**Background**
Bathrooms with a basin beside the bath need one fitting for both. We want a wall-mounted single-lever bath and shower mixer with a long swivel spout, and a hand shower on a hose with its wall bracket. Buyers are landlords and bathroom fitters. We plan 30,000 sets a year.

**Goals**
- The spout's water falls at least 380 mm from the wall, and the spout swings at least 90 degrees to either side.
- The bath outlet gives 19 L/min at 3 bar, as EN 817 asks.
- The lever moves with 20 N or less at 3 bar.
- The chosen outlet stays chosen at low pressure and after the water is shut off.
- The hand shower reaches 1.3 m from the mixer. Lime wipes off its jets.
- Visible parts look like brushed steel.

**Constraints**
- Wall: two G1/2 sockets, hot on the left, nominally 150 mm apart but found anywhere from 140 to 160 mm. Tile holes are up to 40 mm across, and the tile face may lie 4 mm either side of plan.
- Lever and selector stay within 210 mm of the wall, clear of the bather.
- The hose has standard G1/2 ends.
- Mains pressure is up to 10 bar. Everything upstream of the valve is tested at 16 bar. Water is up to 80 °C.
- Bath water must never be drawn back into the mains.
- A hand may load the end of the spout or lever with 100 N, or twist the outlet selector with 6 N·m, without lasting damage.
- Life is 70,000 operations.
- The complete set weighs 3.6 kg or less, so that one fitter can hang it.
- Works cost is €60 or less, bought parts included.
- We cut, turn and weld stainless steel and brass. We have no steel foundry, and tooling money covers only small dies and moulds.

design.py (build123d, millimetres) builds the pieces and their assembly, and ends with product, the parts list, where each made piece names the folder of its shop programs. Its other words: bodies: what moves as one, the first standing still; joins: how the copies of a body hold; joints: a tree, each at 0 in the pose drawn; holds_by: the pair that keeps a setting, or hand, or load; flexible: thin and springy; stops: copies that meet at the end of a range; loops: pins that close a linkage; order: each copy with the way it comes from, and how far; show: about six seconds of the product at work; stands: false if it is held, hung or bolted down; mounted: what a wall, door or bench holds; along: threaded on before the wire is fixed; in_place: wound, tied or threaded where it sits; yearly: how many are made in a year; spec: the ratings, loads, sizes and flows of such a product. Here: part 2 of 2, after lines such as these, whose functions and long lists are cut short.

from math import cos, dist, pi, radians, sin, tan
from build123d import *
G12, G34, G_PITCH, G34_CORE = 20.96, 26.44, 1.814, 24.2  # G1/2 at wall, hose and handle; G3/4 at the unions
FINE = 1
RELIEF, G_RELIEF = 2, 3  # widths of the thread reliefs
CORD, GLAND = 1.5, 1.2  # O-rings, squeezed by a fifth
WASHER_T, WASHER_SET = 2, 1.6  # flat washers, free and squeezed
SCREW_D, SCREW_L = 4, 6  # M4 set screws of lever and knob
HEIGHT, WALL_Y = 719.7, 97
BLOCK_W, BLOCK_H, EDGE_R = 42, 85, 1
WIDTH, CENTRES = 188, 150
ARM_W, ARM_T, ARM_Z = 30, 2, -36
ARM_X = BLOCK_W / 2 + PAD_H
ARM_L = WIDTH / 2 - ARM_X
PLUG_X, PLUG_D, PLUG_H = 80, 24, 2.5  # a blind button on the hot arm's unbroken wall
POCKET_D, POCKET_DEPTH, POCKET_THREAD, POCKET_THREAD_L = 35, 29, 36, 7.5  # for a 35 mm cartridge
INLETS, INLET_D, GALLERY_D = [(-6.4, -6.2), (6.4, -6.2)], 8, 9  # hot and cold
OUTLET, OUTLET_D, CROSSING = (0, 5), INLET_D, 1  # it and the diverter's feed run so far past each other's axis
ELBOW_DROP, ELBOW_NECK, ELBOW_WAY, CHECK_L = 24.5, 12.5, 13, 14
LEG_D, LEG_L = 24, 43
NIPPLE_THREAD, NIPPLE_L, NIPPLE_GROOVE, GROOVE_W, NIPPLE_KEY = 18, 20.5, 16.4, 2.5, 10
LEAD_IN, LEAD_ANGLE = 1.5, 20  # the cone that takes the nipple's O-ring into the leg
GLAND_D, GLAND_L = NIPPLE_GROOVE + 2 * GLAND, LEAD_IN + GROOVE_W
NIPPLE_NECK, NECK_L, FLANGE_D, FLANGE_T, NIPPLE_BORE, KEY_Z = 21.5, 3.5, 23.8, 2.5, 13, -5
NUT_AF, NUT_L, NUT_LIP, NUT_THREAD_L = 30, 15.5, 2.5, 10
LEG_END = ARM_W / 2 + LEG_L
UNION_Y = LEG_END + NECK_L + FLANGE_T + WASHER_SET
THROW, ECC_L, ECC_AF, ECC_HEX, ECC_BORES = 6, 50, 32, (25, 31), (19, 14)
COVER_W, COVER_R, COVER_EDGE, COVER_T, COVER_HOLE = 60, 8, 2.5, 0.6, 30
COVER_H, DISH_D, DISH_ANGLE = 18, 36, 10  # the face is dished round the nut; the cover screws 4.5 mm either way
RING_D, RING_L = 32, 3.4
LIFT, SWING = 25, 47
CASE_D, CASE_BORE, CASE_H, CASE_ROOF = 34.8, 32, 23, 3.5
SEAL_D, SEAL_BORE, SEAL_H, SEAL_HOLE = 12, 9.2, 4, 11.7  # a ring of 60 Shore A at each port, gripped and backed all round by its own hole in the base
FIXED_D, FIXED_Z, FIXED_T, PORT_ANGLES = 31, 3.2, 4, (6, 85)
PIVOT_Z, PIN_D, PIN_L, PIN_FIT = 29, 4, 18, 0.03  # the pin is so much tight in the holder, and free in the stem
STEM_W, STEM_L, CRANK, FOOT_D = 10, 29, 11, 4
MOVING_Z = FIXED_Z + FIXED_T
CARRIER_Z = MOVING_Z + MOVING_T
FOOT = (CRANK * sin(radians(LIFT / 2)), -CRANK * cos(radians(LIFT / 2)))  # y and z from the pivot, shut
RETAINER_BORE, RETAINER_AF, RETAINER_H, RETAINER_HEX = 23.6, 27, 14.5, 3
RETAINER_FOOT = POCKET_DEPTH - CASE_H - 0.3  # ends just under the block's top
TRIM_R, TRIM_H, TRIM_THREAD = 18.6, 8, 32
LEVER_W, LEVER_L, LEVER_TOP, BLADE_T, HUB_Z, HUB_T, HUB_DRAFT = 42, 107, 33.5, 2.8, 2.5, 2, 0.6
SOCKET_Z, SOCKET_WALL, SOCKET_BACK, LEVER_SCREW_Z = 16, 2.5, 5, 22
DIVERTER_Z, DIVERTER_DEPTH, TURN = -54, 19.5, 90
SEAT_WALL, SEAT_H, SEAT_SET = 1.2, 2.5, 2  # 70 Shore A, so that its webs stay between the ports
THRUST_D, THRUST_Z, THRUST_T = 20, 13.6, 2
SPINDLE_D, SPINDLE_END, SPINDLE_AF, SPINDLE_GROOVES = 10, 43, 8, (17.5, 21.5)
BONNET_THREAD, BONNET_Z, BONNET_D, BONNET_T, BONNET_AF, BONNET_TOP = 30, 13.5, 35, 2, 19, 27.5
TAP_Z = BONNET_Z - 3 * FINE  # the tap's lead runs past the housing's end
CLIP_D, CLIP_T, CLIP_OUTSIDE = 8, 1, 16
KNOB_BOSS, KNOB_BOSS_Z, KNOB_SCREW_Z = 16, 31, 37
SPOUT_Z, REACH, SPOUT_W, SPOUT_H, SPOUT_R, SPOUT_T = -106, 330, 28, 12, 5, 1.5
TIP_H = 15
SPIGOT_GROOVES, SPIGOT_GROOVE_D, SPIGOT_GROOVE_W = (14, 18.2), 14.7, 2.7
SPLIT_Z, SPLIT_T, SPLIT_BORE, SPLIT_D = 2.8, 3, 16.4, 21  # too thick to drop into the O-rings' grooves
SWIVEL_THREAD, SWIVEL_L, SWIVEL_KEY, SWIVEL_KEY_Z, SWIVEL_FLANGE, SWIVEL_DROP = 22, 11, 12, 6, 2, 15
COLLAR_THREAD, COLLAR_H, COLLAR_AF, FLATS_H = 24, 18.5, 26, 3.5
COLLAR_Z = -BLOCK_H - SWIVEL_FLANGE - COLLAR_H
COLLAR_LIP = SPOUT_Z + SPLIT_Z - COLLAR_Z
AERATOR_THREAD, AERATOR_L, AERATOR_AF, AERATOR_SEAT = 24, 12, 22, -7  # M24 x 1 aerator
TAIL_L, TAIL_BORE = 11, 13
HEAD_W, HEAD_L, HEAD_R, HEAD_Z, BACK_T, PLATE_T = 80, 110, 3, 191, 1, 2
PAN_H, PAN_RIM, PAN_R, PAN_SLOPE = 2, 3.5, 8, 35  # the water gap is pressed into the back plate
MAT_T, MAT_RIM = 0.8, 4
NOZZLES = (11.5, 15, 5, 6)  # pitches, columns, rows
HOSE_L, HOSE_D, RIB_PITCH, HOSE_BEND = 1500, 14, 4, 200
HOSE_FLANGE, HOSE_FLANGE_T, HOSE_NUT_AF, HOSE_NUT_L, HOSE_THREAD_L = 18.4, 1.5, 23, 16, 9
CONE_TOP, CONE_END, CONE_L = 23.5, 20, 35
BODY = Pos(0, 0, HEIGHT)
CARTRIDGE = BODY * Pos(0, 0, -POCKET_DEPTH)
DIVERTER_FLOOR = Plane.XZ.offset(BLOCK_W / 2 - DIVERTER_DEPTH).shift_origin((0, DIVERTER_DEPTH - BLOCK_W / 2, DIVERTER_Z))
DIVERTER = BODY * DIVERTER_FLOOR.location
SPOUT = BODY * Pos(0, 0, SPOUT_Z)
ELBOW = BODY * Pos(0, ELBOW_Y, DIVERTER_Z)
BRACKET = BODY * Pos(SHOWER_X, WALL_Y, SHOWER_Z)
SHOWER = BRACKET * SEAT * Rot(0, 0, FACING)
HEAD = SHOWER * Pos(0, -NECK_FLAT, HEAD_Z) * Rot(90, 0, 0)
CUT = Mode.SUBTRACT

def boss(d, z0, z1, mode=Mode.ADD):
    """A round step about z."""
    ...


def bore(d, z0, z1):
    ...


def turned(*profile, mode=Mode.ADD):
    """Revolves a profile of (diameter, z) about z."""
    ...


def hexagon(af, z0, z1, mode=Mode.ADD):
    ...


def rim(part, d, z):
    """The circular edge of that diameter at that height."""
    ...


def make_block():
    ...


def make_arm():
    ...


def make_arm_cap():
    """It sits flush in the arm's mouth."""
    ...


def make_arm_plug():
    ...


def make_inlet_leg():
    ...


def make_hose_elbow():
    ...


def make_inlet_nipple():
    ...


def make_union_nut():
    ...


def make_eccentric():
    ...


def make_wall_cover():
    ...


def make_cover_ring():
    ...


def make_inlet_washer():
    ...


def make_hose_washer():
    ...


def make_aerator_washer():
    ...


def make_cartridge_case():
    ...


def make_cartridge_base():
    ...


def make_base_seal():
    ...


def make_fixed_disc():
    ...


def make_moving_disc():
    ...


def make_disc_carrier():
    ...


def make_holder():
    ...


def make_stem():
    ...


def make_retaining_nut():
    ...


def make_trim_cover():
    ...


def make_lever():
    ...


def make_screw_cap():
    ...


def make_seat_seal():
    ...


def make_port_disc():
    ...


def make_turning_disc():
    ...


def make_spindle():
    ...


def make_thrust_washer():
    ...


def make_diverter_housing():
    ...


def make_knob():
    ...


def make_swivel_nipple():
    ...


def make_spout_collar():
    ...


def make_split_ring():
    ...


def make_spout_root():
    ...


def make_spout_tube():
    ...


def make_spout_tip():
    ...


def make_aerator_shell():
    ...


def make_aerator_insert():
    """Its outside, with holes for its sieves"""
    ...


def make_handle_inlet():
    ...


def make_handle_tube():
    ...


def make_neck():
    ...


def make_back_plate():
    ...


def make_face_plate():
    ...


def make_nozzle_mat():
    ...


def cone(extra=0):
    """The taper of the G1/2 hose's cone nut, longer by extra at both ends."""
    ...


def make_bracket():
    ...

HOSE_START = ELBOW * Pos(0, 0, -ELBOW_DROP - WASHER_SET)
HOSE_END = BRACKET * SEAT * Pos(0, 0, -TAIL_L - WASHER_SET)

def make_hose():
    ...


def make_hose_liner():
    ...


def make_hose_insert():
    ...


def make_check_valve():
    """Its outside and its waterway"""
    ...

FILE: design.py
def nut_inside():
    """G1/2 thread, room for washer and flange, and the lip; z = 0 is the hose's end."""
    bore(G12, 0, WASHER_SET + TAIL_L)
    bore(HOSE_FLANGE + 0.3, -HOSE_FLANGE_T, 0)
    bore(HOSE_D + 0.6, -CONE_L, 0)

def make_hose_nut():
    top = WASHER_SET + HOSE_THREAD_L
    with BuildPart() as nut:
        hexagon(HOSE_NUT_AF, top - HOSE_NUT_L, top)
        turned((0, top), (25, top), (25, top - HOSE_NUT_L + 3), (19, top - HOSE_NUT_L), (0, top - HOSE_NUT_L), mode=Mode.INTERSECT)
        nut_inside()
    return nut.part


def make_cone_nut():
    with BuildPart() as nut:
        add(Pos(0, 0, WASHER_SET + TAIL_L) * cone())
        split(bisect_by=Plane.XY.offset(WASHER_SET + TAIL_L - 0.6), keep=Keep.BOTTOM)
        nut_inside()
    return nut.part


def make_o_ring(inside, cord=CORD):
    with BuildPart() as ring:
        Torus((inside + cord) / 2, cord / 2)
    return ring.part


def make_set_screw():
    with BuildPart() as screw:
        boss(SCREW_D, -SCREW_L, 0)
        chamfer(rim(screw, SCREW_D, -SCREW_L), 0.5)
        hexagon(2, -2.3, 0, CUT)
    return screw.part


def make_pin():
    with BuildPart() as pin:
        boss(PIN_D, 0, PIN_L)
    return pin.part


def make_clip():
    with BuildPart() as clip:
        with BuildSketch():
            Circle(CLIP_OUTSIDE / 2)
            Circle(CLIP_D / 2, mode=CUT)
            Rectangle(CLIP_OUTSIDE, CLIP_D - 0.7, align=(Align.MIN, Align.CENTER), mode=CUT)
        extrude(amount=CLIP_T)
    return clip.part


def thread(male, d, z0, z1, pitch=FINE, frame=Location()):
    return {"male": male, "d": d, "pitch": pitch, "from": list((frame * Pos(0, 0, z0)).position), "to": list((frame * Pos(0, 0, z1)).position)}


def point(frame, x=0, y=0, z=0):
    return [round(v, 3) for v in (frame * Pos(x, y, z)).position]


if __name__ == "__main__":
    arms = [BODY * Pos(side * ARM_X, 0, ARM_Z) * Rot(0, 90 - 90 * side, 0) for side in (-1, 1)]
    unions = [BODY * Pos(side * CENTRES / 2, 0, ARM_Z) * Rot(-90, 0, 0) for side in (-1, 1)]  # z points to the wall
    pivot = CARTRIDGE * Pos(0, 0, PIVOT_Z)
    lever_screw = BODY * Pos(0, 0, LEVER_SCREW_Z) * Rot(-90, 0, 0)
    aerator = SPOUT * Pos(0, -REACH, AERATOR_SEAT - WASHER_SET - AERATOR_L)
    squeeze = (WASHER_T - WASHER_SET) / 2
    assembly = Compound(children=[
        BODY * make_block(),  # Block-1
        arms[0] * make_arm(),  # Hot arm-1
        arms[1] * make_arm(),  # Cold arm-1
        *[arm * Pos(ARM_L - ARM_T, 0, 0) * Rot(0, 90, 0) * make_arm_cap() for arm in arms],  # Arm cap
        BODY * Pos(-PLUG_X, 0, ARM_Z - ARM_W / 2) * make_arm_plug(),  # Arm plug-1
        *[union * Pos(0, 0, ARM_W / 2) * make_inlet_leg() for union in unions],  # Inlet leg
        ELBOW * make_hose_elbow(),  # Hose elbow-1
        *[union * Pos(0, 0, LEG_END) * make_inlet_nipple() for union in unions],  # Inlet nipple
        *[union * Pos(0, 0, LEG_END - LEAD_IN - GROOVE_W / 2) * make_o_ring(16) for union in unions],  # Nipple O-ring
        *[union * Pos(0, 0, LEG_END + NECK_L - NUT_LIP) * Rot(0, 0, 30) * make_union_nut() for union in unions],  # Union nut
        *[union * Pos(0, 0, UNION_Y - WASHER_SET - squeeze) * make_inlet_washer() for union in unions],  # Inlet washer
        *[union * Pos(0, 0, UNION_Y) * Rot(0, 0, 90) * make_eccentric() for union in unions],  # Eccentric
        *[union * Pos(0, 0, WALL_Y) * Rot(180, 0, 0) * make_wall_cover() for union in unions],  # Wall cover
        *[union * Pos(0, 0, WALL_Y - COVER_H + COVER_T) * make_cover_ring() for union in unions],  # Cover ring
        CARTRIDGE * make_cartridge_case(),  # Cartridge case-1
        CARTRIDGE * make_cartridge_base(),  # Cartridge base-1
        *[CARTRIDGE * Pos(x, y, (FIXED_Z - SEAL_H) / 2) * make_base_seal() for x, y in (*INLETS, OUTLET)],  # Base seal
        CARTRIDGE * Pos(0, 0, FIXED_Z) * make_fixed_disc(),  # Fixed disc-1
        CARTRIDGE * Pos(0, FOOT[0], MOVING_Z) * make_moving_disc(),  # Moving disc-1
        CARTRIDGE * Pos(0, FOOT[0], CARRIER_Z) * make_disc_carrier(),  # Disc carrier-1
        pivot * make_holder(),  # Holder-1
        pivot * make_stem(),  # Stem-1
        pivot * Pos(-PIN_L / 2, 0, 0) * Rot(0, 90, 0) * make_pin(),  # Pivot pin-1
        CARTRIDGE * Pos(0, 0, CASE_H) * make_retaining_nut(),  # Retaining nut-1
        BODY * make_trim_cover(),  # Trim cover-1
        BODY * make_lever(),  # Lever-1
        lever_screw * Pos(0, 0, STEM_W / 2 + SCREW_L) * make_set_screw(),  # Set screw-1
        lever_screw * Pos(0, 0, LEVER_W / 2 - 0.05) * make_screw_cap(),  # Screw cap-1
        DIVERTER * Pos(0, 0, (SEAT_SET - SEAT_H) / 2) * make_seat_seal(),  # Seat seal-1
        DIVERTER * make_port_disc(),  # Port disc-1
        DIVERTER * make_turning_disc(),  # Turning disc-1
        DIVERTER * make_spindle(),  # Spindle-1
        *[DIVERTER * Pos(0, 0, z + RELIEF / 2) * make_o_ring(7.5) for z in SPINDLE_GROOVES],  # Spindle O-ring
        DIVERTER * Pos(0, 0, THRUST_Z) * make_thrust_washer(),  # Thrust washer-1
        DIVERTER * make_diverter_housing(),  # Diverter housing-1
        DIVERTER * Pos(0, 0, DIVERTER_DEPTH - GLAND / 2) * make_o_ring(BONNET_THREAD),  # Housing O-ring-1
        DIVERTER * Pos(0, 0, BONNET_TOP + 0.2) * make_clip(),  # Spindle clip-1
        DIVERTER * make_knob(),  # Knob-1
        DIVERTER * Pos(0, -SPINDLE_AF / 2 - SCREW_L, KNOB_SCREW_Z) * Rot(90, 0, 0) * make_set_screw(),  # Set screw-2
        BODY * Pos(0, 0, -BLOCK_H) * make_swivel_nipple(),  # Swivel nipple-1
        BODY * Pos(0, 0, GLAND / 2 - BLOCK_H) * make_o_ring(SWIVEL_THREAD),  # Swivel O-ring-1
        BODY * Pos(0, 0, COLLAR_Z) * Rot(0, 0, -20) * make_spout_collar(),  # Spout collar-1
        SPOUT * make_spout_root(),  # Spout root-1
        SPOUT * make_spout_tube(),  # Spout tube-1
        SPOUT * Pos(0, -REACH, 0) * make_spout_tip(),  # Spout tip-1
        SPOUT * Pos(0, 0, SPLIT_Z) * make_split_ring(),  # Split ring-1

        *[SPOUT * Pos(0, 0, z + SPIGOT_GROOVE_W / 2) * make_o_ring(14.5, 2) for z in SPIGOT_GROOVES],  # Spout O-ring
        aerator * Pos(0, 0, AERATOR_L - squeeze) * make_aerator_washer(),  # Aerator washer-1
        aerator * make_aerator_insert(),  # Aerator insert-1
        aerator * Rot(0, 0, -20) * make_aerator_shell(),  # Aerator shell-1
        make_hose(),  # Hose-1
        make_hose_liner(),  # Hose liner-1
        *[end * make_hose_insert() for end in (HOSE_START, HOSE_END)],  # Hose insert
        ELBOW * Pos(0, 0, -ELBOW_DROP) * make_check_valve(),  # Check valve-1
        HOSE_START * make_hose_nut(),  # Hose nut-1
        HOSE_END * make_cone_nut(),  # Cone nut-1
        *[end * Pos(0, 0, -squeeze) * make_hose_washer() for end in (HOSE_START, HOSE_END)],  # Hose washer
        SHOWER * make_handle_inlet(),  # Handle inlet-1
        SHOWER * make_handle_tube(),  # Handle tube-1
        SHOWER * make_neck(),  # Neck-1
        HEAD * make_back_plate(),  # Back plate-1
        HEAD * Pos(0, 0, BACK_T + PAN_H) * make_nozzle_mat(),  # Nozzle mat-1
        HEAD * Pos(0, 0, BACK_T + PAN_H) * make_face_plate(),  # Face plate-1
        BRACKET * make_bracket(),  # Bracket-1
    ])


def made(name, material, finish, *threads, folder=None):
    return {name: {"folder": folder or name.lower().replace(" ", "_"), "material": material, "finish": finish, **({"threads": list(threads)} if threads else {})}}


STEEL, BRASS = "stainless steel 304", "brass CW617N"
SATIN = "stainless steel"  # brushed on steel; on zinc, brass and ABS it is satin nickel plate
ACETAL, EPDM = "acetal (POM)", "rubber EPDM"
DISCS = {"material": "alumina ceramic", "finish": "white ceramic"}  # pressed, fired and lapped to these sizes by a ceramics works
WASHERS = {"material": EPDM, "finish": "black rubber", "grams": 0.5}
AERATOR = {"bought": "bath aerator M24 x 1 male with its washer, flow class D, 36 L/min at 3 bar"}
HOSE = {"bought": "shower hose 1500 mm, G1/2 nut and cone, stainless casing, EPDM liner, 12 bar", "material": STEEL, "finish": SATIN}
X, Y, Z = [1, 0, 0], [0, 1, 0], [0, 0, 1]
LEFT, FRONT, DOWN = [-1, 0, 0], [0, -1, 0], [0, 0, -1]
UP_HANDLE, DOWN_HANDLE, SPRAY = list(Plane(SHOWER).z_dir), list(-Plane(SHOWER).z_dir), list(Plane(HEAD).z_dir)
HOT_IN, COLD_IN = (point(BODY, side * CENTRES / 2, UNION_Y + ECC_L - 2, ARM_Z - THROW) for side in (-1, 1))
SPOUT_OUT, SHOWER_OUT_POINT = point(SPOUT, 0, -REACH, -TIP_H - 3), point(HEAD, 0, NOZZLES[1] / 2, BACK_T + PAN_H - MAT_T)
HOSE_OUT, TO_SHOWER = point(ELBOW, z=2 - ELBOW_DROP), {"flow": LIFT, "temperature": SWING, "diverter": TURN}


def put(copies, way=None, travel=40):
    return {"put": copies.split(", "), **({"from": way, "travel": travel} if way else {})}


product = {
    "name": "Wall-mounted bath and shower mixer",
    "yearly": 30000,
    "pieces": {
        **made("Block", STEEL, SATIN, thread(False, POCKET_THREAD, 0, -POCKET_THREAD_L), thread(False, SWIVEL_THREAD, GLAND - BLOCK_H, SWIVEL_L + 1.5 - BLOCK_H),
               thread(False, BONNET_THREAD, DIVERTER_DEPTH - GLAND, TAP_Z, frame=DIVERTER_FLOOR.location)),
        **made("Hot arm", STEEL, SATIN, folder="arm"),
        **made("Cold arm", STEEL, SATIN, folder="arm"),
        **made("Arm cap", STEEL, SATIN),
        **made("Arm plug", STEEL, SATIN),
        **made("Inlet leg", STEEL, SATIN, thread(False, NIPPLE_THREAD, LEG_L - GLAND_L, LEG_L - NIPPLE_L - 2)),
        **made("Hose elbow", STEEL, SATIN, thread(True, G12, -ELBOW_DROP, -ELBOW_NECK - G_RELIEF, G_PITCH)),
        **made("Inlet nipple", BRASS, SATIN, thread(True, NIPPLE_THREAD, -NIPPLE_L, -GLAND_L)),
        **made("Union nut", STEEL, SATIN, thread(False, G34, NUT_L, NUT_L - NUT_THREAD_L, G_PITCH)),
        **made("Eccentric", BRASS, SATIN, thread(True, G34, 0, ECC_HEX[0] - G_RELIEF, G_PITCH), thread(True, G12, ECC_L, ECC_HEX[1] + G_RELIEF, G_PITCH, Pos(THROW, 0))),
        **made("Wall cover", STEEL, SATIN),
        **made("Cover ring", STEEL, SATIN, thread(False, G34, -COVER_T, RING_L, G_PITCH)),
        **made("Cartridge case", ACETAL, "blue plastic"),
        **made("Cartridge base", ACETAL, "blue plastic"),
        **made("Base seal", "silicone", "red rubber"),
        **made("Disc carrier", ACETAL, "white plastic"),
        **made("Holder", "zinc", "zinc"),
        **made("Stem", "sintered stainless steel", "steel"),
        **made("Retaining nut", BRASS, SATIN, thread(True, POCKET_THREAD, 0, RETAINER_FOOT), thread(True, TRIM_THREAD, RETAINER_H - RETAINER_HEX, RETAINER_FOOT + RELIEF)),
        **made("Trim cover", STEEL, SATIN, thread(False, TRIM_THREAD, 0, TRIM_H)),
        **made("Lever", "zinc", SATIN),
        **made("Screw cap", "TPE", "grey rubber"),
        **made("Seat seal", "silicone", "red rubber"),
        **made("Spindle", BRASS, "brass"),
        **made("Diverter housing", BRASS, SATIN, thread(True, BONNET_THREAD, BONNET_Z, DIVERTER_DEPTH - 1.6)),
        **made("Knob", "zinc", SATIN),
        **made("Swivel nipple", BRASS, SATIN, thread(True, SWIVEL_THREAD, SWIVEL_L, 1.6), thread(True, COLLAR_THREAD, -SWIVEL_DROP, -SWIVEL_FLANGE - RELIEF)),
        **made("Spout collar", STEEL, SATIN, thread(False, COLLAR_THREAD, COLLAR_H, COLLAR_LIP + 1.7)),
        **made("Spout root", STEEL, SATIN),
        **made("Spout tube", STEEL, SATIN),
        **made("Spout tip", STEEL, SATIN, thread(False, AERATOR_THREAD, -TIP_H, AERATOR_SEAT - WASHER_SET)),
        **made("Split ring", ACETAL, "white plastic"),
        **made("Handle inlet", STEEL, SATIN, thread(True, G12, -TAIL_L, -G_RELIEF, G_PITCH)),
        **made("Handle tube", STEEL, SATIN),
        **made("Neck", STEEL, SATIN),
        **made("Back plate", STEEL, SATIN),
        **made("Face plate", STEEL, SATIN),
        **made("Nozzle mat", "silicone", "dark grey rubber"),
        **made("Bracket", "ABS", SATIN),
        "Fixed disc": {"bought": "lapped alumina fixed disc for 35 mm cartridges", "grams": 8, **DISCS},
        "Moving disc": {"bought": "lapped alumina moving disc for 35 mm cartridges", "grams": 10, **DISCS},
        "Port disc": {"bought": "lapped alumina three-port diverter disc 26 mm", "grams": 5, **DISCS},
        "Turning disc": {"bought": "lapped alumina turning diverter disc 26 mm", "grams": 10, **DISCS},
        "Pivot pin": {"bought": "ISO2338 4x18", "material": STEEL, "finish": SATIN},
        "Set screw": {"bought": "ISO4026 M4x6", "material": STEEL, "finish": SATIN},
        "Thrust washer": {"bought": "NYLON M10"},
        "Spindle clip": {"bought": "DIN6799 8", "material": STEEL, "finish": SATIN},
        "Nipple O-ring": {"bought": "ORING 16x1.5", "material": EPDM},
        "Spindle O-ring": {"bought": "ORING 7.5x1.5", "material": EPDM},
        "Housing O-ring": {"bought": "ORING 30x1.5", "material": EPDM},
        "Swivel O-ring": {"bought": "ORING 22x1.5", "material": EPDM},
        "Spout O-ring": {"bought": "ORING 14.5x2", "material": EPDM},
        "Inlet washer": {"bought": "flat seal for G3/4 unions, 24 x 15 x 2", **WASHERS},
        "Hose washer": {"bought": "flat seal for G1/2 hoses, 18.4 x 10 x 2", **WASHERS},
        "Aerator washer": {**AERATOR, **WASHERS},
        "Aerator insert": {**AERATOR, "material": ACETAL, "finish": "grey plastic", "grams": 2},
        "Aerator shell": {**AERATOR, "material": STEEL, "finish": SATIN, "grams": 12, "threads": [thread(True, AERATOR_THREAD, AERATOR_L, AERATOR_L - 7.5)]},
        "Hose": {**HOSE, "flexible": True, "grams": 110},
        "Hose liner": {**HOSE, "material": EPDM, "finish": "black rubber", "grams": 90},
        "Hose insert": {**HOSE, "grams": 5},
        "Check valve": {"bought": "plug-in check valve DN10, 15 mm, EN 13959", "material": ACETAL, "finish": "white plastic", "grams": 2},
        "Hose nut": {**HOSE, "grams": 18, "threads": [thread(False, G12, WASHER_SET + HOSE_THREAD_L, 0, G_PITCH)]},
        "Cone nut": {**HOSE, "grams": 30, "threads": [thread(False, G12, WASHER_SET + TAIL_L - 0.6, 0, G_PITCH)]},
    },
    "bodies": {
        "frame": ["Block-1"],
        "holder": ["Holder-1", "Pivot pin-1"],
        "lever": ["Stem-1", "Lever-1", "Set screw-1", "Screw cap-1"],
        "disc": ["Disc carrier-1", "Moving disc-1"],
        "knob": ["Spindle-1", "Turning disc-1", "Spindle O-ring-1", "Spindle O-ring-2", "Spindle clip-1", "Knob-1", "Set screw-2"],
        "spout": ["Spout root-1", "Spout tube-1", "Spout tip-1", "Split ring-1", "Spout O-ring-1", "Spout O-ring-2", "Aerator washer-1", "Aerator insert-1", "Aerator shell-1"],
    },
    "joins": [
        # Laser welds, without filler
        *[["Block-1", other, "weld"] for other in ("Hot arm-1", "Cold arm-1", "Hose elbow-1")],
        *[["Hot arm-1", other, "weld"] for other in ("Arm cap-1", "Inlet leg-1", "Arm plug-1")],
        *[["Cold arm-1", other, "weld"] for other in ("Arm cap-2", "Inlet leg-2")],
        *[[f"Wall cover-{n}", f"Cover ring-{n}", "weld"] for n in (1, 2)],
        *[["Spout tube-1", other, "weld"] for other in ("Spout root-1", "Spout tip-1")],
        *[["Handle tube-1", other, "weld"] for other in ("Handle inlet-1", "Neck-1")],
        ["Back plate-1", "Neck-1", "weld"],
        ["Back plate-1", "Face plate-1", "weld"],  # round the rim, and from behind a ring seam 2 across and 0.5 wide in each dimple, pulsed dimple by dimple in turn
        *[[f"Inlet nipple-{n}", f"Inlet leg-{n}", "glue"] for n in (1, 2)],  # thread locker, or the union nut would turn the nipple out
        ["Swivel nipple-1", "Block-1", "glue"],  # likewise against the spout and its collar
        ["Nozzle mat-1", "Face plate-1", "press"],
        ["Pivot pin-1", "Holder-1", "press"],
        *[[f"Base seal-{n}", "Cartridge base-1", "press"] for n in (1, 2, 3)],
        ["Seat seal-1", "Port disc-1", "press"],
        ["Cartridge base-1", "Cartridge case-1", "snap"],
        ["Screw cap-1", "Lever-1", "press"],
        ["Check valve-1", "Hose elbow-1", "press"],  # it sits on its own O-ring, between a shoulder and the hose washer
        ["Split ring-1", "Spout root-1", "snap"],
        ["Cone nut-1", "Bracket-1", "rests"],  # the hand shower lifts out and goes where its hose reaches; it has no joint here
    ],
    "joints": [
        {"name": "temperature", "type": "hinge", "on": "frame", "moves": "holder", "at": point(BODY), "axis": Z, "range": [-SWING, SWING], "holds_by": ["Moving disc-1", "Fixed disc-1"]},
        {"name": "flow", "type": "hinge", "on": "holder", "moves": "lever", "at": point(CARTRIDGE, z=PIVOT_Z), "axis": LEFT, "range": [0, LIFT], "holds_by": ["Moving disc-1", "Fixed disc-1"]},
        {"name": "disc", "type": "slide", "on": "holder", "moves": "disc", "at": point(CARTRIDGE, z=CARRIER_Z), "axis": FRONT, "range": [0, 2 * FOOT[0]]},
        {"name": "diverter", "type": "hinge", "on": "frame", "moves": "knob", "at": point(DIVERTER), "axis": Y, "range": [0, TURN], "holds_by": ["Turning disc-1", "Port disc-1"]},
        # The seat has no stop and the hose is limp; once mounted, the wall leaves the spout 104 degrees either way
        {"name": "swivel", "type": "hinge", "on": "frame", "moves": "spout", "at": point(SPOUT), "axis": Z, "holds_by": ["Spout O-ring-1", "Swivel nipple-1"]},
    ],
    "loops": [{"between": ["disc", "lever"], "type": "slot", "along": Z, "at": point(CARTRIDGE, 0, FOOT[0], PIVOT_Z + FOOT[1]), "axis": X}],
    "stops": [
        *[{"joint": "temperature", "at": at, "between": ["Holder-1", "Cartridge case-1"]} for at in (-SWING, SWING)],
        *[{"joint": "flow", "at": at, "between": ["Stem-1", "Holder-1"]} for at in (0, LIFT)],
        *[{"joint": "diverter", "at": at, "between": ["Spindle-1", "Block-1"]} for at in (0, TURN)],
    ],
    "order": [
        put("Block-1"),
        put("Hot arm-1", LEFT), put("Cold arm-1", X), put("Arm cap-1", LEFT), put("Arm cap-2", X), put("Arm plug-1", DOWN),
        put("Inlet leg-1, Inlet leg-2", Y), put("Hose elbow-1", Y),
        *[step for n in (1, 2) for step in (
            {"group": f"union {n}", "steps": [put(f"Inlet nipple-{n}"), put(f"Union nut-{n}", FRONT), put(f"Nipple O-ring-{n}", FRONT)]},
            put(f"@union {n}", Y))],
        {"group": "seat", "steps": [put("Port disc-1"), put("Seat seal-1", Y)]},
        put("@seat", FRONT), put("Turning disc-1", FRONT),
        {"group": "diverter", "steps": [
            put("Spindle-1"), put("Thrust washer-1", FRONT), put("Spindle O-ring-1", FRONT), put("Spindle O-ring-2", FRONT),
            put("Diverter housing-1", FRONT), put("Spindle clip-1", LEFT, 20), put("Housing O-ring-1", Y)]},
        put("@diverter", FRONT), put("Knob-1", FRONT), put("Set screw-2", DOWN, 20),
        {"group": "cartridge", "steps": [
            put("Holder-1"), put("Stem-1", Z), put("Pivot pin-1", X, 30), put("Cartridge case-1", Z, 60), put("Disc carrier-1", DOWN),
            put("Moving disc-1", DOWN), put("Fixed disc-1", DOWN), put("Cartridge base-1", DOWN), put("Base seal-1, Base seal-2, Base seal-3", DOWN)]},
        put("@cartridge", Z, 50), put("Retaining nut-1", Z), put("Trim cover-1", Z), put("Lever-1", Z), put("Set screw-1", Y, 25), put("Screw cap-1", Y, 20),
        put("Swivel O-ring-1", DOWN), put("Swivel nipple-1", DOWN),
        {"group": "spout", "steps": [
            put("Spout tube-1"), put("Spout root-1", Y), put("Spout tip-1", FRONT), put("Spout collar-1", Z), put("Split ring-1", Z),
            put("Spout O-ring-1", Z), put("Spout O-ring-2", Z), put("Aerator washer-1", DOWN), put("Aerator insert-1", DOWN), put("Aerator shell-1", DOWN)]},
        put("@spout", DOWN),
        # On site the eccentrics go into the wall first, and the mixer is hung on them
        put("Inlet washer-1, Inlet washer-2", Y),
        *[step for n in (1, 2) for step in (
            {"group": f"wall end {n}", "steps": [put(f"Wall cover-{n}"), put(f"Cover ring-{n}", Y), put(f"Eccentric-{n}", Y)]},
            put(f"@wall end {n}", Y))],
        put("Bracket-1", FRONT),
        put("Check valve-1", DOWN), put("Hose washer-1", DOWN),
        # The hose is bought with its inserts and nuts on, and is screwed on at each end
        put("Hose insert-1", DOWN), put("Hose nut-1", DOWN), put("Cone nut-1", UP_HANDLE), put("Hose insert-2", UP_HANDLE),
        {"put": ["Hose liner-1"], "in_place": "threaded"}, {"put": ["Hose-1"], "in_place": "threaded"},
        put("Hose washer-2", UP_HANDLE),
        {"group": "hand shower", "steps": [
            put("Handle tube-1"), put("Handle inlet-1", DOWN_HANDLE), put("Neck-1", UP_HANDLE), put("Back plate-1", SPRAY),
            {"group": "spray face", "steps": [put("Nozzle mat-1"), put("Face plate-1", SPRAY)]},
            put("@spray face", SPRAY)]},  # welded between copper chills, which keep the silicone cool
        put("@hand shower", UP_HANDLE),
    ],
    "show": [
        {"move": {"flow": LIFT}, "seconds": 0.8},
        {"move": {"temperature": -SWING}, "seconds": 0.7},
        {"move": {"temperature": SWING}, "seconds": 1},
        {"move": {"temperature": 0, "swivel": -60}, "seconds": 1},
        {"move": {"swivel": 40}, "seconds": 1.2},
        {"move": {"diverter": TURN, "swivel": 0}, "seconds": 1},
        {"move": {"flow": 0, "diverter": 0}, "seconds": 0.8},
    ],
    "stands": False,
    # Turning the eccentrics once, on site, sets the inlet centres between 138 and 162; they have no joint here
    "mounted": ["Eccentric-1", "Eccentric-2", "Bracket-1"],
    "spec": {
        "mates": [["Eccentric-1", "G1/2"], ["Eccentric-2", "G1/2"], ["Hose elbow-1", "G1/2"], ["Handle inlet-1", "G1/2"]],
        "loads": [{"in": "Hot arm-1", "bar": 16}, {"in": "Cold arm-1", "bar": 16}, {"in": "Back plate-1", "bar": 4}, {"joint": "flow", "newtons": 100},
                  {"joint": "temperature", "newtons": 100}, {"joint": "diverter", "newton_metres": 6}, {"on": "Spout tip-1", "newtons": 100, "way": DOWN}],
        "flows": [
            {"of": "water", "bar": 3, "in": HOT_IN, "out": SPOUT_OUT, "open": {"flow": LIFT, "temperature": -SWING}, "shut": {"flow": 0}, "bore": 5},
            {"of": "water", "bar": 3, "in": COLD_IN, "out": HOSE_OUT, "open": TO_SHOWER, "shut": {**TO_SHOWER, "diverter": 0}},
            {"of": "water", "bar": 3, "in": COLD_IN, "out": SHOWER_OUT_POINT, "open": TO_SHOWER, "shut": {**TO_SHOWER, "flow": 0}},
        ],
    },
}
